We need our own six-axis robot arm with a fibre laser cutting head on it, for the cells we sell to people who trim and pierce pressed car panels. Plan on 300 a year. It has to reach 1853 mm from the turning axis to the wrist centre and carry 25 kg on the flange, head included. Customers will hang other tools on it, so allow for that load's centre sitting 200 mm from the wrist centre and 120 mm off the flange axis. Speeds are 205°/s on the first two axes, 260 on the third, 415 on the next two and 880 on the last, with ±170° at the base. It should come back to the same point within ±0.1 mm.

The head takes up to 6 kW at 1070 nm through a QBH connector, nitrogen at 16 bar (the supply gives 100 m³/h) and cooling water at 4 bar. Focus has to shift by ±10 mm during a job, and the nozzle must stay about 1 mm off panels that never lie quite where the drawing says. To get in beside flanges, the last 100 mm above the tip can't be more than 40 mm across. Operators must be able to swap the protective glass at the cell without tools.

The pedestal has four M16 anchors on a 290 mm square, and the tool face is ISO 9409-1-50-4-M6. Keep the whole thing under 240 kg. Supply is 400 V three-phase, about 1 kW on average; the laser, chiller and controller stand in their own cabinets. The air is full of oil and metal dust, so the arm has to be IP67, and the head at least dust-tight. We're a machine shop that builds robot cells. We can cut gear teeth, but we can't grind them.

# The design

**What 25 kg at full stretch asks of the joints**

I take links of 905 and 865 mm, with the forearm 120 mm above the elbow axis and the shoulder 75 mm ahead of the turning axis. Reach is 75 + 905 + √(120² + 865²) = 1853 mm.

The shoulder (J2) has the worst load. With link masses estimated at 32, 25, 23 and 6 kg, the level arm needs 9.81 × (32×0.38 + 25×0.95 + 23×1.52 + 6×1.79 + 25×1.97) ≈ 1280 N m. A 12 N m motor through 135 to 1 at 85% gives 1377 N m, and the reducer bears 1320. That leaves 3%, or 2% with the forearm dipped 8° to full reach, so the links must be weighed early. The brake holds 16 × 135 = 2160 N m.

The elbow (J3) needs about 460 N m and has 500. In the wrist, 25 kg at 200 mm is 49 N m, against 80 at J4 and 75 at J5, before what J6 adds there. At 120 mm it is 29 N m, against 36 at J6.

The J1 drive lifts no weight and works only against inertia: 25 × 2.05² = 105 kg m² for the load and about 125 for the rest. Its peak of 2450 N m reaches 205°/s in about 0.34 s.

**An arm on one side, without a balancer**

A spring or gas balancer would relieve J2, but the motor just holds the arm without one, if the masses are right, and a balancer adds moving joints to seal. A forked upper arm needs a second shoulder bearing and blocks the forearm's swing. I hang a single arm on the left of the turret instead. The 79 kg beyond it then put 79 × 9.81 × 0.125 ≈ 97 N m across the shoulder face, which is small beside the lifting moment. Twelve M12 screws on a 124 mm circle grip 12 × 65 kN × 0.062 m × 0.12 ≈ 5.8 kN m, against a peak of 3.3.

**Getting cables through J1 and J4**

The motor cables must cross a base that turns ±170° and a forearm that turns ±200°, so both joints are hollow. At J1 the motor stands 130 mm off the axis and drives a hollow cycloidal reducer through 29 and 101 teeth. At J4 a motor on the axis would block the way, so a slanted motor drives a hypoid ring gear from the side. A 45 mm steel tube lines each joint, with acetal mouths that leave 43 mm. Between a tie in the base and one in the turret, 940 mm of cable coils freely round the axis.

**A wrist with gears and no cables**

The J5 and J6 motors could sit behind the elbow. That takes 3.4 kg × 9.81 × 0.62 m = 21 N m off J3, but needs two nested shafts over 0.6 m long, and turning J4 would then turn both of them. I put the motors in the forearm. Each drives a hypoid set in the left cheek, 48 to 1 for J5 and 30 to 1 for J6, and mitre gears turn the flange. No motor cable crosses the last two axes.

The price is coupling: J5 also turns the J6 pinion. At full speed on both, the J6 motor would need (147 + 69) × 30 ≈ 6480 rpm, and it is good for 6000. The controller must limit that combination. The J6 torque also reacts on J5: with the load 160 mm out along the flange axis and 120 mm to the side, J5 must hold 25 × 9.81 × (0.16 + 0.12) ≈ 69 N m. With 28 and 40 teeth ahead of its hypoid set it would have only 67. So its motor carries a gear of 26 teeth on a wheel of 42, which fit the same centres and give 67 × (42 / 26) / (40 / 28) ≈ 76 N m. The set is ordered for 75; its ring is no smaller than that of J4, which bears 80. At full speed the motor turns at 415 / 6 × 48 × 42 / 26 ≈ 5360 rpm.

Fibre, gas, water and sensor lines can't pass the geared wrist, so they run outside, through a 52 mm ring on the elbow, in one loop that serves wrist and arm.

**Iron below the shoulder, aluminium beyond it**

Three hundred a year suits sand castings, with 1.5° of draft and 3 mm of stock on machined faces. Base and turret are ductile iron, since their weight loads no lifting drive. The links are A356. The upper arm's casting is about 15 kg; in iron with the same walls it would gain some 25 kg, centred about 0.35 m out, and add about 85 N m, which takes J2 past its 1320. Its 8 mm walls form a box of 103 × 154 mm at the shoulder end, and the 3300 N m peak stresses it to about 21 MPa, where A356-T6 bears about 60 in fatigue.

Sheet lids and plates are laser cut, and the head's blocks are milled from 6061.

**Teeth that are not ground**

The spur gears are hobbed in quenched and tempered 42CrMo4. Each tooth is thinned by 0.04 of the module, which lets centres close by 0.22 mm at J1 and 0.11 elsewhere. The housings can use 0.19 and 0.10 of that, so the run-out of hobbed teeth must be added before release, and the teeth thinned further if a pair can jam. At J1 this leaves 0.16 mm of play, or 0.16 / 101 / 36.75 × 1853 = 0.08 mm at full reach. The hypoid and mitre sets are bought lapped, and shimmed. Motors come in three frames, all wound for 400 V, with brakes, absolute encoders and shaft seals. Reducers, bearings, the focus slide and the fibre connector are bought too.

**Keeping oil and dust out**

The floor lid, the connector plate and the forearm cover close on 3 mm foam, which steel spacers let them squeeze to 2. The two large covers close on the same foam between machined rims, and each is drawn down on three posts. O-rings seal the reducers and motors, and lip seals close the turning joints. A membrane vent evens out the pressure.

**A head that is thin where it cuts**

The height-sensor amplifier sits on the side of the body. Below the body a stainless cone tapers down, 34 mm across at 100 mm above the tip. The copper nozzle is the electrode of the capacitive sensor, and a spring probe in a slot of the cone takes its signal up.

A 3 mm orifice at 16 bar passes about 86 m³/h of nitrogen; 4 mm would pass about 150 and starve the supply. The lower window is 5 mm of silica over a 27 mm opening, and the gas stresses it to 1.2 × 1.6 × 13.5² / 5² ≈ 14 MPa. Polished silica breaks at about 50, but how far scratches and heat lower that is still to be worked out. Both windows ride in drawers with knurled captive screws. A motorised slide moves the focusing lens by ±12 mm. Water passes through the cap and then the fibre plug.

**Building it, and opening it again**

The J1 reducer goes into the turret, which is lowered onto the base and bolted from below. Then come the J1 motor, the J2 reducer and motor, and the upper arm. The elbow and wrist are built on the bench. Six M8 screws hold the forearm from inside, reached by a long driver through its open front. The harness and covers follow, and the head and its outside lines come last. Each reducer and hypoid room has a grease inlet and outlet, and notches at each joint mark its zero. The lifting eye is for the turret alone; the finished robot travels bolted to a pallet. To get from there to its anchors without hanging from that eye, it needs lifting points rated for all 216 kg, placed so that it hangs level with the arm folded.

**Each target, and where it is weak**

- Reach: met, 1853 mm.
- Payload: not shown yet, as the masses are estimated and J3 and J5 have less than a tenth in hand. J5 has 75 N m for the 69 that it must hold when the load hangs to the side of a level flange. J2 has only 2% in hand. Another 2 kg at the wrist would use that up, at 2 × 9.81 × 1.77 ≈ 35 N m, so J2 and J3 must be summed again with weighed links and the new stops, and get larger drives if they fall short. The J5 set's 75 N m and the tilting load on the reducers' bearings are to be confirmed with their makers.
- Speeds: met on each axis alone, at motor speeds up to 5360 rpm of 6000, and 4610 of 5000 at J2. Missed on J5 and J6 together: unless the buyer agrees to that, J6 needs a set of 27 to 1, for 216 × 27 ≈ 5830 rpm and 36 × 27 / 30 ≈ 32 N m.
- Base travel: met, ±170°.
- Repeatability of ±0.1 mm: to be tested. The J1 gears alone allow 0.08 mm of lost motion, and about 0.15 with their centres at the widest. The other drives' play must be added to that, and J1 given adjustable centres if the sum passes ±0.1.
- 6 kW: the connector is rated for it; lens heating is to be tested, as no water reaches the lens cells.
- Nitrogen: within the supply, at most 86 m³/h; the pressure lost in hose and elbow is to be tested. Water at 4 bar: fittings rated for 25; cooling to be tested.
- Focus: met, ±12 mm. Width near the tip: met, 34 mm. Glass change without tools: the drawers come out by hand; pressing the old glass and its snapped-in seal out by hand is to be tested.
- Holding 1 mm off the panel: to be tested. The head has no height axis, so the whole arm must follow. Its lag at cutting speed must be calculated first; if it is too large, the head needs such an axis.
- Anchors and tool face: met, with four 18 mm holes on a 290 mm square, and four M6 on a 50 mm circle round a 31.5 mm recess.
- Mass: met by estimate so far, 216 kg against 240, but the new stops and lifting points come on top.
- Supply: 400 V met; the 1 kW average is to be tested.
- IP67 for the arm and dust-tightness of the head: to be tested.

Some weak spots remain. The head meets the forearm before J5 reaches its ±145°, so the controller must bar those poses. The wrist axes have no hard stops, and an overrun could tear the cables in J4 or the fibre outside. That stays open until the controller has a safety-rated limit for them. The J1 stop pin bends in a full-speed crash, which brings about 1.5 kJ, and is then replaced. The nearer J4 pinion bearing should last about 8000 h at rated torque, an estimate to be tested. The first upper arms and elbow covers should be sectioned for voids.

One I don't accept: the J2 and J3 stop pins are not sized for a full-speed crash, and an arm that breaks through them can strike someone. Pins, sockets and lugs must be worked out to stop the loaded arm at full speed, with pins or buffers that yield much further than today's 4 mm of urethane. That may take larger bosses on turret and elbow, and some degrees of swing. The model below has neither these stops nor the lifting points yet, and it can't be released without both.

design.py (build123d, millimetres) builds the pieces and their assembly, and ends with product, the parts list, where each made piece names the folder of its shop programs. Its other words: bodies: what moves as one, the first standing still; joins: how the copies of a body hold; joints: a tree, each at 0 in the pose drawn; stops: copies that meet at the end of a range; couples: gears, screws, belts and cables; order: each copy with the way it comes from, and how far; show: about six seconds of the product at work; stands: false if it is held, hung or bolted down; mounted: what a wall, door or bench holds; yearly: how many are made in a year; spec: the ratings, loads, sizes and flows of such a product; drives: what moves each axis; tools: tool points with their payload; harnesses: wires and cables with their ends, holds and runs, cut to length; tolerances: datums, sizes and fits that matter, by piece. Part 1 of 7:

FILE: design.py
"""Six-axis laser cutting robot: a sealed arm of 25 kg payload and 1853 mm reach, with a fibre laser cutting head."""

from functools import cache
from math import acos, cos, pi, radians, sin, sqrt, tan
from typing import NamedTuple

from build123d import *


X, Y, Z, O = Vector(1, 0, 0), Vector(0, 1, 0), Vector(0, 0, 1), Vector(0, 0, 0)
PITCH = {3: 0.5, 4: 0.7, 5: 0.8, 6: 1, 8: 1.25, 10: 1.5, 12: 1.75}  # ISO 261, coarse
CLEARANCE = {3: 3.4, 4: 4.5, 5: 5.5, 6: 6.6, 8: 9, 10: 11, 12: 13.5}  # ISO 273, medium
CAP_HEAD = {3: (5.5, 2.5), 4: (7, 3), 5: (8.5, 4), 6: (10, 5), 8: (13, 6), 10: (16, 8), 12: (18, 10)}  # ISO 4762: head, key
BUTTON_HEAD = {3: (5.7, 1.65, 2), 4: (7.6, 2.2, 2.5), 5: (9.5, 2.75, 3), 6: (10.5, 3.3, 4), 8: (14, 4.4, 5)}  # ISO 7380: head, height, key
KEY = {14: (5, 5, 3), 19: (6, 6, 3.5), 24: (8, 7, 4), 25: (5, 5, 3)}  # DIN 6885 by shaft: width, height, depth in the shaft; the last shaft is thick for stiffness alone
DOWEL = 5  # ISO 2338
LINK_DOWEL = (6, 16)  # ISO 2338: clocks a link to its reducer or hub
ZERO_MARK = (16, 6)  # at the zero of an axis a 6 mm gauge drops into a notch on each side of the joint
STOCK = 3  # on cast faces that are machined
DRAFT = tan(radians(1.5))
SLIP = 0.04  # comes off a spigot or shaft that slides into its seat
PRESS = 0.07  # goes onto a tube that is pressed in
NIP = 0.02  # comes off the seat of a bearing that is pressed in


# ---------------------------------------------------------------- Kinds of machined feature


class Holes(NamedTuple):
    """Like holes, from their mouths inward against out: drilled, flat (bottomed), reamed or tapped."""

    points: list
    out: Vector
    d: float
    depth: float
    kind: str = "drilled"
    thread: float = 0
    pitch: float = 0


class Bore(NamedTuple):
    """A round seat. rough: the diameter that is open already; lead: the chamfer of a fit; island: a spigot left standing."""

    points: list
    out: Vector
    d: float
    depth: float
    rough: float = 0
    lead: float = 0
    island: float = 0


class Pocket(NamedTuple):
    """A pocket inside the corners. lead: the chamfer of its mouth; rough: the width that is open already."""

    points: list
    out: Vector
    radius: float
    depth: float
    lead: float = 0
    rough: float = 0


class Facing(NamedTuple):
    """A face that stands free: all inside the corners is taken off."""

    points: list
    out: Vector
    depth: float


class Groove(NamedTuple):
    """An undercut ring between two diameters, open toward the first."""

    points: list
    out: Vector
    mouth: float
    root: float
    depth: float


class Screws(NamedTuple):
    """Like screws. The points lie on the tapped face, and the heads or their washers bear at grip from it, toward out."""

    size: int
    length: int
    points: list
    out: Vector
    grip: float
    standard: str = "ISO4762"
    washer: float = 0

    def tapped(self, through=0, above=0):
        """Blind threads, or threads through a wall of that thickness; above: they start so far outside a curved face."""
        pitch = PITCH[self.size]
        thread = above + (through + 2.5 * pitch if through else round(self.length - self.grip - self.washer + 1.5 * pitch + 0.5))
        return Holes([p + self.out * above for p in self.points], self.out, self.size, thread + 2 * pitch, "tapped", thread, pitch)

    def cleared(self, d=0):
        return Holes([p + self.out * (self.grip + 0.5) for p in self.points], self.out, d or CLEARANCE[self.size], self.grip + 1)

    def sunk(self, d, depth):
        return Holes([p + self.out * (self.grip + depth) for p in self.points], self.out, d, depth, "flat")

    def dowel(self, side=1):
        """The hole that clocks a bolt circle, between its first two screws: in the tapped piece, or (side -1) in the other."""
        centre = sum(self.points, O) / len(self.points)
        a, b = (p - centre for p in self.points[:2])
        return dowel_holes([centre + (a + b).normalized() * a.length], self.out * side)

    def dowel_slot(self, side=1):
        return radial_slot(self.dowel(side), sum(self.points, O) / len(self.points))

    def feet(self):
        return [standing(p, self.out) for p in self.points]

    def places(self):
        return [foot * Pos(0, 0, self.grip) for foot in self.feet()]


def across(out):
    """The direction from which angles about out are counted."""
    return Y if abs(out.X) > 0.999 else (X - out * out.X).normalized()


def standing(point, out=Z, side=None):
    """The place of a piece that stands on the point with its z along out and its x toward side."""
    return Plane(Vector(point), side or across(out), out).location


def ring(centre, out, circle, count, first=0):
    u = across(out)
    turns = [radians(first + 360 * k / count) for k in range(count)]
    return [Vector(centre) + (u * cos(a) + out.cross(u) * sin(a)) * circle / 2 for a in turns]


def square(centre, out, length, width=0, side=None):
    u = side or across(out)
    return [Vector(centre) + u * a * length / 2 + out.cross(u) * b * (width or length) / 2 for a, b in ((-1, -1), (1, -1), (1, 1), (-1, 1))]


def inset(corners, by):
    """The polygon with each side moved inward."""
    points = [Vector(*p) for p in corners]
    hand = 1 if sum(a.cross(b).Z for a, b in zip(points, points[1:] + points[:1])) > 0 else -1
    moved = []
    for before, p, after in zip(points[-1:] + points, points, points[1:] + points[:1]):
        m, n = Z.cross(p - before).normalized() * hand, Z.cross(after - p).normalized() * hand
        moved.append(tuple(p + (m + n) * by / (1 + m.dot(n)))[:2])
    return moved


def at(x, y, z):
    return [Vector(x, y, z)]


def hole_and_slot(dowels, out, depth):
    """Two dowels slip into a reamed hole and a slot that points at it."""
    first, second = dowels
    return Holes([first], out, DOWEL, depth + 2, "reamed"), Pocket(square(second, out, DOWEL + 3, DOWEL + 0.02, (second - first).normalized()), out, DOWEL / 2 - 0.01, depth)


def dowel_holes(points, out, dowel=LINK_DOWEL):
    return Holes(points, out, dowel[0], dowel[1] / 2 + 1.5, "reamed")


def radial_slot(hole, centre):
    """A clocking dowel's free end lies in a slot that points at the pilot."""
    mouth = hole.points[0]
    return Pocket(square(mouth, hole.out, hole.d + 2, hole.d + 0.02, (mouth - centre).normalized()), hole.out, hole.d / 2 - 0.01, hole.depth - 1)


def zero_mark(point, out, along, depth=3):
    return Pocket(square(point, out, *ZERO_MARK, along), out, ZERO_MARK[1] / 2 - 0.01, depth)


def grease_screw(point, out):
    """Each gear room has two, on bonded seals: the inlet, and the outlet by which the old grease leaves."""
    return Screws(8, 10, [point], out, 0, "ISO7380", 1)


def seen_from(place, *features):
    """Features that are given in a link's frame, in the frame of a piece at that place."""
    plane = Plane(place)
    return [f._replace(points=[plane.to_local_coords(p) for p in f.points], out=plane.to_local_coords(plane.origin + f.out)) for f in features]


def stepped(outside, inside=(), start=0, edge=0.5, drilled=False):
    """The half section of a turned piece. Steps are (diameter, length), or (from, to, length) for a cone; square edges are broken."""
    sides = []
    for steps in (outside, inside or [(0, sum(step[-1] for step in outside))]):
        z, side = start, []
        for *diameters, length in steps:
            side += [p for p in ((diameters[0] / 2, z), (diameters[-1] / 2, z + length)) if p not in side]
            z += length
        sides.append(side)
    points, profile = [Vector(*p) for p in sides[0] + sides[1][::-1]], []
    for before, p, after in zip(points[-1:] + points, points, points[1:] + points[:1]):
        a, b = before - p, after - p
        cut = min(edge, a.length * 0.4, b.length * 0.4)
        sharp = cut and p.X and not (drilled and (p.X, p.Y) in sides[1]) and b.normalized().cross(a.normalized()).Z > 0.999
        profile += [p + a.normalized() * cut, p + b.normalized() * cut] if sharp else [p]
    return [(round(p.X, 3), round(p.Y, 3)) for p in profile]


# ---------------------------------------------------------------- Axes and pose

SHOULDER_FORWARD, SHOULDER_HEIGHT = 75, 500
UPPER_ARM, ELBOW_OFFSET, FOREARM, WRIST = 905, 120, 865, 100
SWING, LEAN, RISE = 5, 62, 19
J2 = Vector(0, -SHOULDER_FORWARD, SHOULDER_HEIGHT)  # in the turret's frame
J3 = Z * UPPER_ARM  # in the upper arm's
J4 = Z * ELBOW_OFFSET  # in the elbow's
J5 = -Y * FOREARM  # in the forearm's

ON_BASE, ON_TURRET = Rot(0, 0, -SWING), Location()
ON_ARM = Pos(J2) * Rot(-LEAN, 0, 0)
ON_ELBOW = ON_ARM * Pos(J3) * Rot(LEAN - RISE, 0, 0)
ON_FOREARM = ON_ELBOW * Pos(J4)
ON_CHEEK = ON_FOREARM * Pos(J5)  # the forearm's frame, moved to the wrist centre
ON_WRIST = ON_CHEEK * Rot(RISE, 0, 0)


# ---------------------------------------------------------------- Bought drives and bearings


class Motor(NamedTuple):
    frame: float
    corner: float  # cut off each corner of the body, for the screws
    pilot: float
    pilot_height: float
    circle: float
    screw: int
    flange: float
    shaft: int
    shaft_length: float
    end_screw: int
    rotor: float
    body: float
    brake: float
    encoder: float
    cap: float
    name: str
    grams: int


LARGE_MOTOR = Motor(130, 39, 110, 5, 145, 8, 12, 24, 50, 6, 72, 124, 38, 36, 90, "AC servo motor 130 mm, 2.7 kW 400 V, 12 N m, to 5000 rpm, with shaft seal, brake 16 N m and absolute encoder", 11000)
MEDIUM_MOTOR = Motor(90, 28, 80, 3, 100, 6, 10, 19, 35, 6, 52, 112, 30, 30, 72, "AC servo motor 90 mm, 1.4 kW 400 V, 5.2 N m, to 6000 rpm, with shaft seal, brake 6 N m and absolute encoder", 5400)
SMALL_MOTOR = Motor(60, 18, 50, 3, 70, 5, 7, 14, 28, 5, 35, 74, 24, 24, 52, "AC servo motor 60 mm, 500 W 400 V, 1.6 N m, to 6000 rpm, with shaft seal, brake 2 N m and absolute encoder", 1700)
SOCKET_HEIGHT = 8  # of the power and encoder sockets on a motor's side
MOTOR_LIP = 1  # every shaft ends in a gear room, and a lip seal on its journal keeps the grease out of windings and brake; it is drawn as part of the housing


class Reducer(NamedTuple):
    """Built by its supplier to the robot maker's own sizes. Lengths run from the output face toward the motor."""

    length: float
    output: float
    bore: float
    body: float
    flange: float
    flange_from: float
    flange_to: float
    ratio: float
    name: str
    grams: int


J1_REDUCER = Reducer(63, 170, 80, 214, 250, 49, 63, 36.75, "hollow cycloidal reducer 250 x 63, 36.75 to 1, 980 N m, with main bearings and seal", 15500)
J2_REDUCER = Reducer(83, 160, 44, 186, 230, 22, 45, 135, "cycloidal reducer 230 x 83, 135 to 1, 1320 N m, with main bearings and seal", 15000)
J3_REDUCER = Reducer(76, 118, 34, 140, 165, 53, 67, 115, "cycloidal reducer 165 x 76, 115 to 1, 500 N m, with main bearings and seal", 7100)
J1_CASE_RING, CASE_CORD, CASE_GROOVE = (217.5, 1.5), 2, 6  # O-rings: in the J1 flange; on the other spigots, so far behind the flange


class Taper(NamedTuple):
    """A taper roller bearing. cup: the outer ring's width; inset: from its back to the inner ring."""

    bore: float
    outside: float
    width: float
    cup: float
    inset: float = 0


J4_BEARING, J5_BEARING = (80, 165, 22), (55, 120, 15)  # crossed rollers, with plain holes for M5 in both rings: bore, outside, width
PINION_BEARING, TAIL_BEARING = Taper(15, 35, 11.75, 10, 0.75), Taper(20, 42, 15, 12)  # 30202, face to face on the wrist's pinions; 32004, back to back with a 32005 on that of J4
CROSS_BEARING, J6_BEARING = Taper(25, 47, 15, 11.5), Taper(40, 62, 15, 12)  # 32005, 32908: in pairs, back to back
NECK_BEARING = CROSS_BEARING
PINION_NUT, J4_NUT, NUT_PITCH = (12, 22, 8), (20, 32, 10), 1  # precision lock nuts, which take the hypoid thrust: thread, outside, width
CENTRE_BEARING = (60, 78, 10)
CENTRE_JOURNAL, CENTRE_BORE = (d + NIP / 2 for d in CENTRE_BEARING[:2])  # its inner ring is pressed onto the centre gear, and its outer ring slides into the turret
CENTRE_END_ROOM = 0.5  # over that outer ring, so that the case screws don't load the balls
TUBE_SEAL, J4_SEAL, J5_SEAL, J6_SEAL = (50, 72, 8), (150, 165, 8), (78, 92, 7), (52, 65, 7)
J4_HYPOID, J5_HYPOID, J6_HYPOID = 22.5, 48, 30
J1_MODULE, J1_PINION_TEETH, CENTRE_GEAR_TEETH = 2, 29, 101
WRIST_MODULE, WRIST_GEAR_TEETH, J4_WHEEL_TEETH, J5_GEAR_TEETH, J5_WHEEL_TEETH = 1, 28, 82, 26, 42
MITRE_MODULE, MITRE_TEETH, MITRE_HEEL, MITRE_BACK = 2.5, 22, 32.5, 36
BACKLASH = 0.04  # of the module comes off the teeth of each spur gear. They are finish-hobbed in quenched and tempered bar, not hardened and ground
PINION_SHIM = (25, 35, 0.5)  # DIN 988, picked to stand 0.06 proud, so that the retainer clamps both outer rings on their sleeve
LARGE_WASHER, SMALL_WASHER, THICK_WASHER = (6.4, 30, 2), (5.3, 18, 3), (10.5, 28, 4)  # all hardened; the last is DIN 6340
HARD_WASHER = {5: (5.3, 10, 1), 8: (8.4, 16, 3), 10: (10.5, 21, 4), 12: (13, 26, 5)}  # under the screws that carry a link: at full preload they press the casting with 220 MPa at most

# ---------------------------------------------------------------- Base

FOOT, FOOT_THICK, FOOT_CORNER, ANCHOR_SQUARE, ANCHOR_HOLE = 343, 22, 16, 290, 18
FOOT_RELIEF, ANCHOR_RECESS = (240, 3), [(161, 161), (104, 161), (161, 104)]  # the foot stands on its four corners
BASE_HEIGHT, BASE_TOP, BASE_WALL, BASE_CEILING = 232, 268, 9, 204
BELL_FOOT = (165, 192)  # half axes of the cone where it meets the foot
BELL_FLAT = 8  # degrees that the flats at front and rear lean in
DATUM_PAD = ((160, -158), (182, -158), (182, -122), (160, -122))
REAR_BOX, REAR_FACE, WINDOW, WINDOW_HEIGHT = (208, 186), 173, (166, 118), 102
FLOOR_OPENING, FLOOR_LID, FLOOR_RECESS = 244, 286, 9
FLOOR_COVE = [(136, FOOT_THICK - 2), (149, 27), (159, 39), (185, 90)]  # r, z: inside, the wall runs out into the foot
LID_SHEET, PLATE_SHEET = 1.9, 4.76
FOAM, GASKET, SPACER = 3, 2, (5.3, 10)  # closed-cell EPDM foam, free and squeezed; a steel spacer at each screw sets the gap
SPACER_HOLE = SPACER[1] - 0.4  # the foam keeps its spacers while the cover goes on
PLATE = (196, 152)
PLATE_BACK = REAR_FACE + GASKET
PLATE_FACE = PLATE_BACK + PLATE_SHEET
STOP_RADIUS, STOP_ANGLE, STOP_BOSS = 152, 64, 70
# The stop pins are pressed in, and bear the peak torque of their drives; the lugs meet their urethane buffers.
# Struck at full speed and reach, the soft shank of the J1 pin bends by about 32 degrees, takes up the arm's 1.5 kJ at 60 kN, and is renewed
LONG_STOP, SHORT_STOP, STOP_PRESS = (36, 62), (28, 28), 0.04  # diameter and depth of the socket, at J1 and at J2 and J3; interference
LONG_BUFFER, SHORT_BUFFER = (20, 24, 12), (SHORT_STOP[0], 36, 20)  # bore, outside, length
STOP_SHANK, STOP_WAIST, STOP_CONE = 46, 32, 18  # the long pin between socket and buffer: length, diameter, and the cone at its top
BUFFER_GRIP = 0.7  # so much narrower is a buffer than its pin
J1_STOP = Vector(cos(radians(STOP_ANGLE)), sin(radians(STOP_ANGLE))) * STOP_RADIUS
J1_FACE = BASE_HEIGHT - 3
TUBE_D, TUBE_BORE, TUBE_LENGTH, TUBE_SEAT, TUBE_SEAT_LENGTH = 50, 45, 150, 48, 27
LINER_BORE, LINER_GRIP, LINER_FLARE = 43, 12, (54, 8)  # at each mouth of a tube it keeps the greased cables off the steel
J1_DRAIN, J1_DRAIN_WELL, J1_DRAIN_THREAD = Vector(0, 135, 217), Vector(0, 35, J1_FACE), (12, 1.5)  # DIN 906

J1_CARRIER_SCREWS = Screws(12, 40, ring(Z * J1_FACE, -Z, 136, 9, 10), -Z, 23)
FLOOR_SCREWS = Screws(5, 10, ring(Z * FLOOR_RECESS, -Z, 268, 8), -Z, LID_SHEET + GASKET, "ISO7380")
PLATE_SCREWS = Screws(5, 14, [Vector(x, REAR_FACE, WINDOW_HEIGHT + z) for x in (-90, 0, 90) for z in (-68, 68)], Y, GASKET + PLATE_SHEET)
EARTH_SCREW = Screws(5, 10, at(-55, 84, BASE_CEILING + 1.5), -Z, 0.8)  # takes the earth lead's ring
EARTH_TERMINAL = Screws(6, 12, at(70, REAR_FACE, 13), Y, 0, washer=1.6)  # for the cell's own earth conductor
ANCHOR_HOLES = Holes(square(O, -Z, ANCHOR_SQUARE), -Z, ANCHOR_HOLE, FOOT_THICK + 1)
ANCHOR_SEATS = Holes(square(Z * FOOT_THICK, Z, ANCHOR_SQUARE), Z, 31, 4, "flat")
RELIEF_CUTS = [Facing(square(O, -Z, FOOT + 30, FOOT_RELIEF[0], side), -Z, FOOT_RELIEF[1]) for side in (X, Y)]
BASE_JIG = [ANCHOR_HOLES, EARTH_SCREW.tapped()]
BASE_CUTS = [
    Facing(square(-Z * STOCK, -Z, FOOT + 30), -Z, STOCK),
    Bore([O], -Z, FLOOR_LID + 2, FLOOR_RECESS, FLOOR_OPENING - 4),
    J1_CARRIER_SCREWS.sunk(22, 5),
    FLOOR_SCREWS.tapped(),
    Facing(square(Z * (BASE_HEIGHT + STOCK), Z, BASE_TOP + 50), Z, STOCK),
    Bore([Z * BASE_HEIGHT], Z, J1_REDUCER.output, BASE_HEIGHT - J1_FACE, 40, 0.5),
    Bore([Z * J1_FACE], Z, TUBE_SEAT, J1_FACE - BASE_CEILING + 1, 40, 0.5),
    Holes(J1_CARRIER_SCREWS.points, Z, CLEARANCE[12], 26),
    J1_CARRIER_SCREWS.dowel_slot(-1),
    Bore([J1_STOP + Z * BASE_HEIGHT], Z, *LONG_STOP, 0, 0.5),
    zero_mark(Vector(0, -BASE_TOP / 2, BASE_HEIGHT), Z, Y),
    Holes([J1_DRAIN_WELL], Z, 8, J1_FACE - J1_DRAIN.Z + 2),
    Holes([J1_DRAIN + Y * 8], Y, 16, 8, "flat"),
    Holes([J1_DRAIN], Y, J1_DRAIN_THREAD[0], J1_DRAIN.Y - J1_DRAIN_WELL.Y, "tapped", 13, J1_DRAIN_THREAD[1]),
    Facing(square((0, REAR_FACE + 6, 92), Y, 230, 210), Y, 6),
    Pocket(square((0, REAR_FACE, WINDOW_HEIGHT), Y, *WINDOW), Y, 9, 36, rough=WINDOW[1] - 4 * STOCK),  # clears the encoder board, wherever the core has left the window
    PLATE_SCREWS.tapped(),
    EARTH_TERMINAL.tapped(),
    Holes([EARTH_SCREW.points[0] - Z * 4], -Z, 28, 4, "flat"),
]

# The connector plate and all on it
SOCKETS = [Vector(x, PLATE_FACE, WINDOW_HEIGHT) for x in (-58, -12)]  # power, signals
SOCKET_CUTOUTS, SOCKET_HOLES, SOCKET_FLANGE = [(35, 112), (35, 65)], [(32, 130), (32, 83)], (43, 4)  # rectangular housings of size 24B and 10B
MODULE_PITCH = 14.7  # of the contact modules in a socket's frame
BATTERY, BATTERY_BOX, CELL = Vector(47, PLATE_FACE, WINDOW_HEIGHT + 22), (58, 58, 56), (26.2, 50)  # IEC LR14
BOARD, BOARD_SIZE, BOARD_HOLES, BOARD_THICK, BOARD_POST = Vector(45, PLATE_BACK, WINDOW_HEIGHT - 33), (68, 42), (60, 34), 1.6, 12
SOCKET_SCREWS = Screws(4, 8, [p for s, holes in zip(SOCKETS, SOCKET_HOLES) for p in square(s, Y, *holes)], Y, SOCKET_FLANGE[1])
BATTERY_SCREWS = Screws(3, 6, square(BATTERY, Y, 66, 40), Y, 2)
BATTERY_LID_SCREW = Screws(4, 12, [BATTERY + Y * 8], Y, 3, "ISO7380")
BOARD_POST_SCREWS = Screws(3, 10, square(BOARD, Y, *BOARD_HOLES), Y, PLATE_SHEET, "ISO7380", 0.5)
BOARD_SCREWS = Screws(3, 6, square(BOARD - Y * BOARD_POST, -Y, *BOARD_HOLES), -Y, BOARD_THICK, "ISO7380")
TIE_POST = (10, 70)  # hexagon standoffs M6, to which the harness is tied
BASE_POST_SCREW = Screws(6, 12, at(-73, 10, FLOOR_RECESS - GASKET), -Z, LID_SHEET, "ISO7380", 1)

# ---------------------------------------------------------------- Turret and shoulder cover

# The two large covers close on a foam strip between machined rims. Screws draw each down on three steel posts, which set the squeeze and earth it
COVER_WALL, RIM, STRIP, PORT_BOSS = 4, 10, 8, 7  # the rim of the casing under it; the width of the foam; the wall where a thread goes through
POST_STUD, POST_BOSS, COVER_GRIP = 10, 22, 7
TURRET_WALL, TURRET_LEFT, SEAM, COVER_END = 8, -80, 37, 248
TURRET_FLOOR = [(170, 297), (-139, 297)]  # y, z at the seam
COVER_FLOOR = [(170, 336), (-146, 336)]
SHOULDER_OUTLINE = [(-165, 445), (-165, 548), (-127, 586), (-20, 586), (20, 620), (75, 612), (170, 560)]
SHOULDER_BROW = [(165, 341), (-141, 341), (-160, 446), (-160, 546), (-125, 581), (-20, 578), (20, 590), (75, 584), (165, 545)]  # at x = 208
SHOULDER_END = [(130, 372), (-112, 372), (-130, 452), (-130, 528), (-104, 552), (-20, 545), (20, 535), (75, 520), (130, 490)]
SHELF_TOP, SHELF_THICK = 334, 8  # the cover's floor closes on a shelf round the J1 motor's pad
SHELF, NOTCH = (16, 36), (4, 12)  # from that pad to the edge of the shelf and of the cover's floor: to the right, and to front and rear
SHOULDER_SEAM = [(SEAM, 630), (SEAM, 484), (95, SHELF_TOP), (95, 250)]  # x, z; it runs straight over the top
SHOULDER_POST = 180
TURRET_ROOF = [(-90, 604), (200, 478)]  # y, z: left of the seam the top falls to the rear
DISC, DISC_BOTTOM, DISC_TOP = 274, 288, 308
J1_LUG, J1_LUG_INSIDE = [(280, 20, 38, 36), (292, 36, 18, 14)], 129  # the lug and its root: underside, width, depth, height; the radius at which they start
J1_SEAT = J1_FACE + J1_REDUCER.flange_to
GEAR_ROOM, GEAR_LEVEL, GEAR_WIDTH, GEAR_CEILING, J1_MOTOR_FACE = 212, 306, 16, 326, 356
J1_MOTOR_ANGLE = 27
J1_MOTOR_WAY = Vector(cos(radians(J1_MOTOR_ANGLE)), sin(radians(J1_MOTOR_ANGLE)))
J1_MOTOR = J1_MOTOR_WAY * J1_MODULE * (J1_PINION_TEETH + CENTRE_GEAR_TEETH) / 2 + Z * J1_MOTOR_FACE
J2_FACE = TURRET_LEFT - J2_REDUCER.flange_to
J2_MOTOR = J2 + X * 30
J2_BOSS = [(115.5, TURRET_LEFT - STOCK), (116, -70), (115.5, -60), (101, -36), (84, -8), (80, 16)]  # r, x
TURRET_PARTING = -70
EYE = Vector(-42, -120, 608)
TURRET_GLAND = Vector(TURRET_LEFT, 84, 374)
GLAND_THREAD, SOCKET_THREAD, PORT_THREAD = (32, 1.5), (16, 1.5), (10, 1)
J2_STOP_RADIUS, J2_STOP_ANGLES = 155, (-97, 175)  # forward from upright
J2_STOPS = [J2 + Vector(TURRET_LEFT, -J2_STOP_RADIUS * sin(radians(a)), J2_STOP_RADIUS * cos(radians(a))) for a in J2_STOP_ANGLES]
MARK_WAY, J2_MARK, J3_MARK = Vector(0, 1, -1).normalized(), 125, 86  # from J2 and J3 to their zero marks
BRACKET_PAD, BRACKET_POST = Vector(-10, 172, 420), 40

J1_CASE_SCREWS = Screws(10, 30, ring(Z * J1_SEAT, Z, 233, 8, J1_MOTOR_ANGLE + 22.5), -Z, J1_REDUCER.flange_to - J1_REDUCER.flange_from)
CENTRE_GEAR_SCREWS = Screws(5, 16, ring(Z * (GEAR_LEVEL + 2), Z, 84, 6, J1_MOTOR_ANGLE), Z, 8)
J1_MOTOR_SCREWS = Screws(8, 25, ring(J1_MOTOR, Z, LARGE_MOTOR.circle, 4, 45), Z, LARGE_MOTOR.flange)
J2_CASE_SCREWS = Screws(8, 30, ring(J2 + X * TURRET_LEFT, -X, 208, 12, 15), -X, 14)
J2_MOTOR_SCREWS = Screws(8, 25, ring(J2_MOTOR, X, LARGE_MOTOR.circle, 4, 45), X, LARGE_MOTOR.flange)
TURRET_POST_SCREW = Screws(6, 25, at(TURRET_LEFT + 14, 74, 432), -X, 14, "ISO7380", 1)
BRACKET_STUDS = Screws(6, 10, square(BRACKET_PAD, Y, 80, 40), Y, 0)
J1_GREASE_SCREW = grease_screw(Vector(14, 170, 318), Y)
J2_GREASE_SCREW = grease_screw(Vector(-18, -88, 592), Z)


def on_side(outline, level, side, share, x):
    """A point so far along a side of a cover, and the way out there."""
    a, b = (Vector(x, *outline[k % len(outline)]) for k in (side, side + 1))
    normal = X.cross(b - a).normalized()
    return a + (b - a) * share - normal * (x - level) * DRAFT, (normal + X * DRAFT).normalized()


def seam_at(seam, z):
    (x0, z0), (x1, z1) = next(pair for pair in zip(seam, seam[1:]) if pair[0][1] >= z > pair[1][1])
    return x0 + (x1 - x0) * (z - z0) / (z1 - z0)


def beside_seam(outline, seam, level, spots, by=12):
    """Points on a cover's sides, so far from its seam, with the way out. A spot names a side of the outline, and how far along it the point lies."""
    return [on_side(outline, level, *spot, seam_at(seam, on_side(outline, level, *spot, level)[0].Z) + by) for spot in spots]


def plug_screws(points):
    """With thread sealant, they close threads for the user's cable clamps."""
    return [Screws(5, 6, [p], out, 0, "ISO7380") for p, out in points]


def cover_screws(studs, post):
    return Screws(6, 20, [p + X * post for p in studs.points], X, COVER_GRIP, "ISO7380", 1)


def moved_seam(seam, by):
    """The seam, so far out toward its cover."""
    return inset(seam + [(-300, seam[-1][1]), (-300, seam[0][1])], -by)[: len(seam)]


def rim_cut(seam, k, y0, y1, side=1, start=0, end=0):
    """Faces stretch k of a seam between two y: on the casing, or (side -1) on the cover. The cut begins start below the stretch's top, and runs end past its foot."""
    a, b = (Vector(x, 0, z) for x, z in moved_seam(seam, GASKET * (side < 0))[k : k + 2])
    down = (b - a).normalized()
    out, depth = down.cross(Y) * side, 2 * STOCK
    return Facing([p + Y * y + out * depth for p, y in ((a + down * start, y0), (a + down * start, y1), (b + down * end, y1), (b + down * end, y0))], out, depth)


def round_motor_pad(margins, z, grow=0, left=20):
    """The corners of a rectangle round the J1 motor's pad."""
    right, half = (LARGE_MOTOR.frame / 2 + margin + grow for margin in margins)
    return [Vector(x, J1_MOTOR.Y + y, z) for x, y in ((left, -half), (J1_MOTOR.X + right, -half), (J1_MOTOR.X + right, half), (left, half))]


SHOULDER_STUDS = Screws(6, POST_STUD, [Vector(SEAM - 1, y, z) for y, z in ((3, 530), (-104, 388), (138, 392))], X, 0)
SHOULDER_COVER_SCREWS = cover_screws(SHOULDER_STUDS, SHOULDER_POST)
SHELF_SCREWS = Screws(5, 16, round_motor_pad((0, SHELF[1] - 8), SHELF_TOP + GASKET)[1:3], -Z, GASKET + SHELF_THICK - 1)
SHOULDER_PLUG_SCREWS = plug_screws(beside_seam(COVER_FLOOR + SHOULDER_OUTLINE, SHOULDER_SEAM, SEAM, [(1, 0.48), (2, 0.45), (4, 0.5), (6, 0.5)]))
SHOULDER_COVER_JIG = [s.tapped(PORT_BOSS) for s in SHOULDER_PLUG_SCREWS]
PAD_FRONT, PAD_REAR, PAD_RIGHT = J1_MOTOR.Y - LARGE_MOTOR.frame / 2 - 2, J1_MOTOR.Y + LARGE_MOTOR.frame / 2 + 2, J1_MOTOR.X + LARGE_MOTOR.frame / 2 + 2  # the cutters keep off the pad's sides
SHELF_STRIPS = [(SHOULDER_SEAM[2][0], PAD_FRONT - 44, PAD_FRONT), (SHOULDER_SEAM[2][0], PAD_REAR, PAD_REAR + 44), (PAD_RIGHT, PAD_FRONT - 20, PAD_REAR + 20)]  # from x; from y, to y
TURRET_RIM_CUTS = [
    rim_cut(SHOULDER_SEAM, 0, -175, 180),
    rim_cut(SHOULDER_SEAM, 1, -175, 180, end=-32),
    *[Pocket(f.points, f.out, 9, f.depth) for f in (rim_cut(SHOULDER_SEAM, 1, *span, start=118) for span in ((-165, PAD_FRONT), (PAD_REAR, 185)))],
    *[Pocket([Vector(x, y, SHELF_TOP + 12) for x, y in ((x0, y0), (PAD_RIGHT + 26, y0), (PAD_RIGHT + 26, y1), (x0, y1))], Z, 9, 12) for x0, y0, y1 in SHELF_STRIPS],
    SHOULDER_STUDS.sunk(16, 6),
    SHELF_SCREWS.sunk(12, 4),
    SHELF_SCREWS.cleared(CLEARANCE[6]),
]


def post_seats(screws):
    """In a cover: the spot faces for a post and for its screw's seal, and the hole between them."""
    return [Holes([p - X * (STOCK + 1) for p in screws.points], -X, 16, STOCK + 1, "flat"), screws.sunk(14, 27), screws.cleared()]


SHOULDER_COVER_CUTS = [
    rim_cut(SHOULDER_SEAM, 0, -175, 180, -1, end=4),
    rim_cut(SHOULDER_SEAM, 1, -175, 180, -1, -4, 10),
    Facing(round_motor_pad(SHELF, SHELF_TOP + GASKET - 6, 6, 80), -Z, 6),
    SHELF_SCREWS.tapped(),
    *post_seats(SHOULDER_COVER_SCREWS),
]
TURRET_CUTS = [
    Bore([Z * DISC_BOTTOM], -Z, J1_REDUCER.flange, J1_SEAT - DISC_BOTTOM, GEAR_ROOM - 2, 1),
    Bore([Z * GEAR_CEILING], -Z, CENTRE_BORE, CENTRE_BEARING[2] + CENTRE_END_ROOM, 60, 0.5),
    Bore([Z * (GEAR_CEILING + CENTRE_BEARING[2] + CENTRE_END_ROOM)], -Z, TUBE_SEAL[1], TUBE_SEAL[2] + 1 - CENTRE_END_ROOM, 60, 0.5),
    J1_CASE_SCREWS.tapped(),
    J1_CASE_SCREWS.dowel_slot(),
    zero_mark(Vector(0, -DISC / 2, DISC_BOTTOM), -Z, Y),
    Facing(square((TURRET_LEFT - STOCK, -10, 478), -X, 390, 290), -X, STOCK),
    Bore([J2 + X * TURRET_LEFT], -X, J2_REDUCER.body, J2_REDUCER.length - J2_REDUCER.flange_to + 2, 98, 1),
    J2_CASE_SCREWS.tapped(),
    J2_CASE_SCREWS.dowel_slot(),
    Holes([J2_STOPS[1] - X * 12], -X, SHORT_BUFFER[1] + 4, 12, "flat"),
    Bore(J2_STOPS, -X, *SHORT_STOP, 0, 0.5),
    zero_mark(J2 + X * TURRET_LEFT + MARK_WAY * J2_MARK, -X, MARK_WAY),
    TURRET_POST_SCREW.cleared(),
    Holes([TURRET_GLAND], -X, GLAND_THREAD[0], 18, "tapped", 14, GLAND_THREAD[1]),
    Pocket(square(J2_MOTOR + X * STOCK, X, LARGE_MOTOR.frame + 2), X, 25, STOCK),
    Bore([J2_MOTOR], X, LARGE_MOTOR.pilot, LARGE_MOTOR.pilot_height + 1, 98, 0.5),
    J2_MOTOR_SCREWS.tapped(),
    Bore([J1_MOTOR], Z, LARGE_MOTOR.pilot, LARGE_MOTOR.pilot_height + 1, 64, 0.5),
    Holes([EYE + Z * 12], Z, 36, 12, "flat"),
    Screws(10, 17, [EYE], Z, 0).tapped(),
    J2_GREASE_SCREW.sunk(20, 6),
    J2_GREASE_SCREW.tapped()._replace(depth=62),
    Facing(square(BRACKET_PAD + Y * 6, Y, 130, 80), Y, 6),
    BRACKET_STUDS.tapped(),
    J1_GREASE_SCREW.sunk(20, 4),
    J1_GREASE_SCREW.tapped()._replace(depth=66),
    *TURRET_RIM_CUTS,
]
J1_PAD = Pocket(square(J1_MOTOR + Z * STOCK, Z, LARGE_MOTOR.frame + 8), Z, 33, STOCK)
TURRET_JIG = [J1_MOTOR_SCREWS.tapped(), SHOULDER_STUDS.tapped()]

# ---------------------------------------------------------------- Upper arm: z runs from J2 to J3

ARM_PARTING, ARM_WALL = -138, 8
ARM_ROWS = [  # z, outer x, inner x, front y, rear y, corner radius, blend; the bow to the rear clears the folded forearm
    (20, -186, -107, -96, 96, 10, 0),
    (60, -188, -107, -86, 90, 10, 15),
    (120, -212, -109, -72, 82, 12, 25),
    (400, -213, -115, -46, 84, 14, 130),
    (765, -212, -124, -24, 86, 12, 16),
    (805, -203, -115, -68, 80, 12, 16),
    (870, -174, -115, -68, 70, 12, 25),
    (933, -157, -115, -68, 68, 10, 28),
    (973, -151, -115, -28, 28, 8, 0),
]
ARM_ROOM = (135, 835)
HUB_RIM = -105  # faced, 2 clear of the flange of the J2 reducer
ARM_HUB = [(122, HUB_RIM + STOCK), (123, ARM_PARTING), (122.5, -148), (107, -152), (105.5, -188), (100, -195)]  # r, x
HUB_RECESS, HUB_FLOOR, HUB_FACE, HUB_LID = 160, -152, -192, 196
J3_FACE, J3_RIM = -122, -118
CABLE_Y, CABLE_X, GROOVE_FLOOR, GROOVE_WIDTH = 22, -220, -204, 60  # the harness lies in a groove on the outer face
CORE_HOLES, CORE_HOLE = (340, 450, 560), 40
CLAMP_LEVELS, CLAMP, CLAMP_BORE, CLAMP_PAD = (250, 650), (56, 34, 20), 23.4, 6  # the clamps press the harness into rubber pads
CABLE_COVER, CABLE_COVER_SHEET, CABLE_COVER_SIDE = (175, 715), 1.52, 22
J2_LUG, J2_LUG_D, J2_LUG_TOP = (-52, 150), 44, -86
J3_LUG, J3_LUG_TOP = [(-19, 784), (50, 794), (41, 825), (-14, 817)], -79

J2_CARRIER_SCREWS = Screws(12, 50, ring(X * J2_FACE, -X, 124, 12), -X, 25, washer=HARD_WASHER[12][2])
J3_CARRIER_SCREWS = Screws(10, 40, ring(J3 + X * J3_FACE, -X, 88, 9, 10), -X, 19, washer=HARD_WASHER[10][2])
DRAIN_FLOOR, DRAIN_WELL = -156, 7  # the grease drains on the axes of J2 and J3
DRAIN_SCREWS = Screws(8, 10, [X * HUB_FLOOR, J3 + X * DRAIN_FLOOR], -X, 0, "ISO7380", 1)
ARM_JIG = [DRAIN_SCREWS.tapped()._replace(depth=30)]
HUB_LID_SCREWS = Screws(5, 10, ring(X * HUB_FACE, -X, 180, 6), -X, LID_SHEET, "ISO7380")
ARM_PLUG_SCREW = Screws(6, 8, at(-112, -46, 216), X, 0)  # closes a thread for the user's cable clamp
CLAMP_SCREWS = Screws(5, 20, [Vector(GROOVE_FLOOR, CABLE_Y + y, z + 4) for z in CLAMP_LEVELS for y in (-20, 20)], -X, 11)
CABLE_COVER_SCREWS = [Screws(4, 8, [Vector(-227, CABLE_Y + side * CLAMP[0] / 2, z - 5) for z in CLAMP_LEVELS], Y * side, CABLE_COVER_SHEET, "ISO7380") for side in (-1, 1)]
ARM_CUTS = [
    Bore([X * (HUB_RIM + STOCK)], X, 2 * ARM_HUB[1][0] + 4, STOCK, J2_REDUCER.body - 2),
    Bore([X * HUB_RIM], X, J2_REDUCER.body + 6, HUB_RIM - J2_FACE - 4),
    Bore([X * (J2_FACE + 4)], X, J2_REDUCER.output, 4, 0, 1),
    Bore([J3 + X * (J3_RIM + STOCK + 1)], X, 150, STOCK + 1),
    Bore([J3 + X * J3_RIM], X, J3_REDUCER.output, J3_RIM - J3_FACE, 0, 1),
    J2_CARRIER_SCREWS.dowel_slot(-1),
    J3_CARRIER_SCREWS.dowel_slot(-1),
    zero_mark(X * HUB_RIM + MARK_WAY * J2_MARK, X, MARK_WAY),
    zero_mark(J3 + X * (J3_RIM + STOCK + 1) + MARK_WAY * J3_MARK, X, MARK_WAY, STOCK + 1),
    ARM_PLUG_SCREW.sunk(13, 4),
    ARM_PLUG_SCREW.tapped(),
    Bore([X * (HUB_FACE - 18)], -X, HUB_LID + 14, 18, HUB_RECESS - 4),
    J2_CARRIER_SCREWS.sunk(HARD_WASHER[12][1] + 1, 5),
    J2_CARRIER_SCREWS.cleared(),
    HUB_LID_SCREWS.tapped(),
    J3_CARRIER_SCREWS.sunk(HARD_WASHER[10][1] + 1, 62),
    J3_CARRIER_SCREWS.cleared(),
    *[Pocket(square((GROOVE_FLOOR - 11, CABLE_Y, z), -X, CLAMP[0] + 6, CLAMP[2] + 10), -X, 7, 11) for z in CLAMP_LEVELS],
    CLAMP_SCREWS.tapped(),
    Bore([Vector(GROOVE_FLOOR - 2, CABLE_Y, z) for z in CORE_HOLES], -X, CORE_HOLE + 8, 2, CORE_HOLE - 8),
    Bore([Vector(GROOVE_FLOOR, CABLE_Y, z) for z in CORE_HOLES], -X, CORE_HOLE, 9, CORE_HOLE - 8, 0.5),
]

# ---------------------------------------------------------------- Elbow: J4 runs along -y

ELBOW_WALL, ELBOW_LEFT, ELBOW_SLOPE, ELBOW_END = 7, -46, (120, 152), 168
ELBOW_OUTLINE = [(165, -152), (114, -152), (55, -88), (-165, -92), (-226, -10), (-226, 112), (165, 112)]  # y, z at x = 0
ELBOW_BROW = [(155, -142), (114, -142), (55, -82), (-160, -85), (-214, -10), (-214, 46), (155, 94)]  # where the slope ends
ELBOW_FACE = [(120, -58), (85, -66), (45, -70), (-145, -72), (-190, -10), (-190, 24), (120, 78)]
ELBOW_SEAM = [(92, 180), (92, 60), (20, -60), (20, -160)]  # x, z
ELBOW_POST = 150
BARREL_FACE, J4_SEAT, CHAMBER, CHAMBER_BACK = -254, -218, 130, -140
SPINE = [(89, BARREL_FACE - STOCK), (89, -205), (73, -150), (73, 120), (62, 152), (30, 163), (0, 165)]  # r, y
J3_BOSS, J3_BOSS_FACE = 174, -76
J3_SEAT = J3_FACE + J3_REDUCER.flange_to
J3_MOTOR = X * -12
J3_STOP, J3_STOP_BOSS = Vector(J3_BOSS_FACE, -105, 16), 54
ELBOW_GLAND = Vector(ELBOW_LEFT, -172, 26)
GUIDE_PAD = Vector(0, 50, 194)
J4_SLANT, J4_PINION_OFFSET, J4_PINION_Y = 60, 20, -155  # the J4 drive slants down to the right
SLANT = Vector(cos(radians(J4_SLANT)), 0, -sin(radians(J4_SLANT)))
ASIDE = SLANT.cross(Y)
J4_PINION = J4 + Y * J4_PINION_Y + ASIDE * J4_PINION_OFFSET
J4_CENTRES = WRIST_MODULE * (WRIST_GEAR_TEETH + J4_WHEEL_TEETH) / 2
J4_PAD, J4_PLATE, J4_BOSS_HEIGHT, J4_COLLAR = 86, 12, 67, (56, 2)
J4_BOSS, J4_BOSS_CORNER = [(-29, -29), (24, -29), (24, 29), (-29, 29)], 24  # flattened beside the motor
J4_CUPS, J4_WHEEL_LEVEL = (10, 36), -18  # above the pad: the backs of the two outer rings; the wheel's underside
J4_NUT_LEVEL = J4_CUPS[1] + TAIL_BEARING.width
ON_J4_PAD = standing(J4_PINION + SLANT * J4_PAD, SLANT, Y)
J4_HOUSING_OUTLINE = [(-50, -20), (-24, -52), (40, -52), (88, -33), (88, 33), (40, 48), (-50, 48)]
J4_MOTOR = J4_PINION + Y * J4_CENTRES + SLANT * (J4_PAD + J4_PLATE)
J4_DOWELS = [J4_PINION + SLANT * J4_PAD + Y * y + ASIDE * t for y, t in ((-43, 26), (28, -41))]
USER_SOCKET, AIR_OUTLET, BREATHER = Vector(ELBOW_END, 84, -6), Vector(ELBOW_END, 84, 46), Vector(ELBOW_END, -110, 14)

J3_CASE_SCREWS = Screws(6, 25, ring(X * J3_SEAT, -X, 154, 12, 15), -X, J3_REDUCER.flange_to - J3_REDUCER.flange_from)
J3_MOTOR_SCREWS = Screws(6, 20, ring(J3_MOTOR, X, MEDIUM_MOTOR.circle, 4, 45), X, MEDIUM_MOTOR.flange)
J4_BEARING_SCREWS = Screws(5, 25, ring(J4 + Y * J4_SEAT, -Y, 148, 10), -Y, 16)
J4_HOUSING_SCREWS = Screws(5, 20, [J4_PINION + SLANT * J4_PAD + Y * y + ASIDE * t for y, t in ((-12, -47), (-38, 39), (40, -39), (40, 39))], SLANT, J4_PLATE)
J4_MOTOR_SCREWS = Screws(5, 16, square(J4_MOTOR, SLANT, SMALL_MOTOR.circle / sqrt(2), side=Y), SLANT, SMALL_MOTOR.flange)
GUIDE_SCREWS = Screws(6, 16, [GUIDE_PAD + Vector(x, 22) for x in (-16, 16)], Z, PLATE_SHEET)
ELBOW_POST_SCREW = Screws(6, 25, [GUIDE_PAD + Vector(-13, -20, -16)], Z, 16, "ISO7380", 1)
J3_GREASE_SCREW = grease_screw(Vector(-26, 0, -87), -Z)
J4_GREASE_SCREW, J4_DRAIN_SCREW = grease_screw(J4 + Vector(0, -185, 84), Z), grease_screw(J4 + Vector(-80, -185), -X)
ELBOW_STUDS = Screws(6, POST_STUD, [Vector(-3, y, z) for y, z in ((-198, -6), (38, 68), (134, -112))], X, 0)
ELBOW_COVER_SCREWS = cover_screws(ELBOW_STUDS, ELBOW_POST)
SLOPE_FOOT = on_side(ELBOW_OUTLINE, 0, 4, 0.42, ELBOW_SLOPE[0])[0]
SLOPE = Vector(ELBOW_SLOPE[1], ELBOW_BROW[4][0], SLOPE_FOOT.Z) - SLOPE_FOOT
COVER_PLUGS = [on_side(ELBOW_OUTLINE, 0, 1, 0.72, 110), on_side(ELBOW_OUTLINE, 0, 4, 0.33, 110), (SLOPE_FOOT + SLOPE * 0.38, SLOPE.cross(Z).normalized())]
COVER_PLUG_SCREWS = plug_screws(COVER_PLUGS + beside_seam(ELBOW_OUTLINE, ELBOW_SEAM, 0, [(4, 0.6)]))
CASING_PLUG_SCREWS = plug_screws([[Vector(-v.X, v.Y, v.Z) for v in on_side(ELBOW_OUTLINE, 0, 1, 0.72, 28)]])  # left of the parting, where the draft runs the other way

ELBOW_CUTS = [
    Bore([X * (J3_BOSS_FACE - STOCK)], -X, J3_BOSS + 4, STOCK, J3_REDUCER.flange - 10),
    Bore([X * J3_BOSS_FACE], -X, J3_REDUCER.flange + 1, J3_SEAT - J3_BOSS_FACE, J3_REDUCER.body - 14),
    Bore([X * J3_SEAT], -X, J3_REDUCER.body, J3_REDUCER.length - J3_REDUCER.flange_to + 2, 72, 1),
    J3_CASE_SCREWS.tapped(),
    J3_CASE_SCREWS.dowel_slot(),
    Bore([J3_STOP - X * STOCK], -X, J3_STOP_BOSS + 4, STOCK),
    Bore([J3_STOP], -X, *SHORT_STOP, 0, 0.5),
    Holes([ELBOW_GLAND - X * 4], -X, 44, 4, "flat"),
    Holes([ELBOW_GLAND], -X, GLAND_THREAD[0], 17, "tapped", 13, GLAND_THREAD[1]),
    Bore([J3_MOTOR + X * STOCK], X, 130, STOCK, 72),
    Bore([J3_MOTOR], X, MEDIUM_MOTOR.pilot, MEDIUM_MOTOR.pilot_height + 1, 72, 0.5),
    J3_MOTOR_SCREWS.tapped(),
    Facing(square(J4 + Y * (BARREL_FACE - STOCK), -Y, 190), -Y, STOCK),
    Bore([J4 + Y * BARREL_FACE], -Y, J4_BEARING[1], J4_SEAT - BARREL_FACE, CHAMBER - 2, 1),
    Bore([J4 + Y * CHAMBER_BACK], -Y, TUBE_SEAL[1], TUBE_SEAL[2], 54, 0.5),
    J4_BEARING_SCREWS.tapped(),
    Pocket([(ON_J4_PAD * Pos(y, t, STOCK)).position for y, t in ((-54, -20), (-25, -56), (96, -56), (96, 58), (-54, 58))], SLANT, 9, STOCK),
    Bore([J4_PINION + SLANT * J4_PAD], SLANT, 86, 19),
    Bore([J4_PINION + Y * J4_CENTRES + SLANT * J4_PAD], SLANT, 36, 24),
    Holes([J4_PINION + SLANT * (J4_PAD - 19)], SLANT, 33, 16, "flat"),
    J4_HOUSING_SCREWS.tapped(),
    Holes(J4_DOWELS, SLANT, DOWEL, 10, "reamed"),
    Facing(square(GUIDE_PAD + Z * 6, Z, 70, 110), Z, 6),
    GUIDE_SCREWS.tapped(through=16),
    ELBOW_POST_SCREW.cleared(),
    *[cut for s, way in ((J3_GREASE_SCREW, 52), (J4_GREASE_SCREW, 22), (J4_DRAIN_SCREW, 18)) for cut in (s.sunk(16, 8), s.tapped()._replace(depth=way))],
    zero_mark(X * J3_BOSS_FACE + MARK_WAY * J3_MARK, -X, MARK_WAY),
    zero_mark(J4 + Vector(0, BARREL_FACE, SPINE[0][0]), Z, Y, 2),
    *[rim_cut(ELBOW_SEAM, 0, y0, y1, end=end) for y0, y1, end in ((-235, 175, -38.5), (-291, -211, 4), (125, 205, 4))],  # round the J4 drive's pad
    rim_cut(ELBOW_SEAM, 1, -235, 175, start=-3),
    rim_cut(ELBOW_SEAM, 2, -235, 175),
    ELBOW_STUDS.sunk(16, 6),
]
ELBOW_JIG = [ELBOW_STUDS.tapped(), *[s.tapped(ELBOW_WALL) for s in CASING_PLUG_SCREWS]]
ELBOW_COVER_CUTS = [*[rim_cut(ELBOW_SEAM, k, -235, 175, -1, start, end) for k, (start, end) in enumerate(((40, 0), (0, 4), (-4, 0)))], *post_seats(ELBOW_COVER_SCREWS)]
ELBOW_COVER_JIG = [
    *[s.tapped(PORT_BOSS) for s in COVER_PLUG_SCREWS],
    Holes([USER_SOCKET], X, SOCKET_THREAD[0], 14, "tapped", 11, SOCKET_THREAD[1]),
    Holes([AIR_OUTLET, BREATHER], X, PORT_THREAD[0], 12, "tapped", 10, PORT_THREAD[1]),
]

# ---------------------------------------------------------------- Forearm and wrist gear case

HUB_BACK = J4_SEAT - J4_BEARING[2]
HUB_FRONT, ROOT_FACE, ROOT_FLANGE, ROOT_RIM, FOREARM_WALL = -259, -256, 172, -273, 6
ROOT_SEAT, ROOT_BORE, ROOT_ROOM = -275, 56, 92  # the forearm is bolted to its hub from inside
FOREARM_FACE, CASE_FACE, CASE_STEP, CASE_CORNER = -680, -690, -799, 18
MOTOR_WINDOW, MOTOR_WINDOW_SIZE = Vector(-60, FOREARM_FACE, 0), (76, 126)
FOREARM_ROWS = [  # y, left x, right x, half height, corner radius, blend
    (-266, -57, 57, 57, 53, 0),
    (-370, -60, 54, 55, 50, 60),
    (-540, -110, 46, 75, 26, 70),
    (FOREARM_FACE - STOCK, -115, 48, 78, CASE_CORNER, 0),
]
CASE_ROWS = [(CASE_FACE + STOCK, -115, 48, 78, CASE_CORNER, 0), (-716, -115, 48, 78, CASE_CORNER, 6), (-730, -115, -30, 78, 20, 8), (-752, -115, -45, 79, 20, 10), (CASE_STEP - STOCK, -115, -45, 79, 20, 0)]
CHEEK, CHEEK_FACE, CHEEK_SEAT, COVER_FACE, CASE_PARTING = 170, -46, -55, -72, -58
J5_GEAR_FACE = CHEEK_SEAT - J5_BEARING[2]
GEAR_COVER_ROWS = [(COVER_FACE + STOCK, 85, 0), (-90, 84.4, 5), (-115, 46, 0)]  # x, radius, blend
GEAR_COVER_ROOM = [(67.5, COVER_FACE + 14), (68, COVER_FACE + STOCK), (67, -89), (41, -109)]  # r, x
# The two hypoid sets are stepped, so that the shank of the J6 pinion passes 1.7 over the tips of the J5 ring's teeth
PINION_X, PINION_Z, SPUR_ANGLES = (-89, -93), (28, -22), (6, -20)  # J5 above, J6 below
PINION_HEADS = [(17, 15, 119, 138), (15.5, 13, 135, 156)]  # pitch diameters at heel and toe; from the case's face to each
RING_TEETH = [(124, 94, -79.9, -80.8), (82, 58, -85.3, -86.2)]  # diameters at heel and toe; x of the pitch cone at each
SPUR_CENTRES = [WRIST_MODULE * sum(pair) / 2 for pair in ((J5_GEAR_TEETH, J5_WHEEL_TEETH), (WRIST_GEAR_TEETH, WRIST_GEAR_TEETH))]
SPUR_WAYS = [Vector(cos(radians(a)), 0, sin(radians(a))) for a in SPUR_ANGLES]
WRIST_PINIONS = [Vector(x, CASE_FACE, z) for x, z in zip(PINION_X, PINION_Z)]
WRIST_MOTORS = [p + way * centres + Y * (FOREARM_FACE - CASE_FACE) for p, way, centres in zip(WRIST_PINIONS, SPUR_WAYS, SPUR_CENTRES)]
WRIST_GEAR_LENGTH, WRIST_GEAR_WIDTH = 24.5, 10
PINION_FIRST, PINION_SPACER = 33, 48.5  # from the case's face to the first bearing; between the inner rings, ground 0.03 long for the preload
PINION_GEAR = PINION_FIRST + PINION_BEARING.inset - WRIST_GEAR_LENGTH
PINION_DEPTH = PINION_FIRST + PINION_SPACER + 2 * PINION_BEARING.width
PINION_THREAD, PINION_KEY_LEVEL = (PINION_GEAR - PINION_NUT[2], PINION_GEAR + 2), 22
KEEPER, KEEPER_SIZE, KEEPER_SHEET, KEEPER_BORE = Vector(PINION_X[0], CASE_FACE - PINION_FIRST + PINION_SHIM[2], 0), (43, 98), 6.35, 26  # the retainer of both pinions' bearings
ON_KEEPER = standing(KEEPER, Y)
HATCH, HATCH_SIZE, HATCH_OPENING, HATCH_HEIGHT = Vector(52, -594, 0), (156, 104), (116, 68), 24
ON_HATCH = standing(HATCH + X * GASKET, X)
CASE_DOWELS = [Vector(30, CASE_FACE, 0), Vector(-2, CASE_FACE, 68)]
PLATE_DOWELS = [p + Y * (FOREARM_FACE - CASE_FACE) for p in CASE_DOWELS[::-1]]

J4_HUB_CIRCLE = 97
J4_HUB_SCREWS = Screws(5, 45, ring(Y * J4_SEAT, -Y, J4_HUB_CIRCLE, 10), -Y, 34)
J4_RING_SCREWS = Screws(5, 30, ring(Y * J4_SEAT, -Y, J4_HUB_CIRCLE, 2, 18), -Y, J4_BEARING[2])  # they hold the ring gear to the bearing before the hub goes on, and their heads clock the hub
ROOT_SCREWS = Screws(8, 30, ring(Y * HUB_FRONT, -Y, 72, 6, 30), -Y, HUB_FRONT - ROOT_SEAT, washer=HARD_WASHER[8][2])
CASE_SCREWS = Screws(8, 45, [Vector(x, FOREARM_FACE, side * z) for x, z in ((-102.5, 65), (-16, 62), (32, 54)) for side in (1, -1)], -Y, 30)
MOTOR_PLATE_SCREWS = Screws(5, 14, [Vector(x, CASE_FACE, z) for x, z in ((-66, 69), (-66, -69), (10, 0))], Y, 4.5)
KEEPER_SCREWS = Screws(5, 20, [KEEPER + Vector(x, 0, z) for x in (-16, 16) for z in (-44, 0, 44)], Y, KEEPER_SHEET)
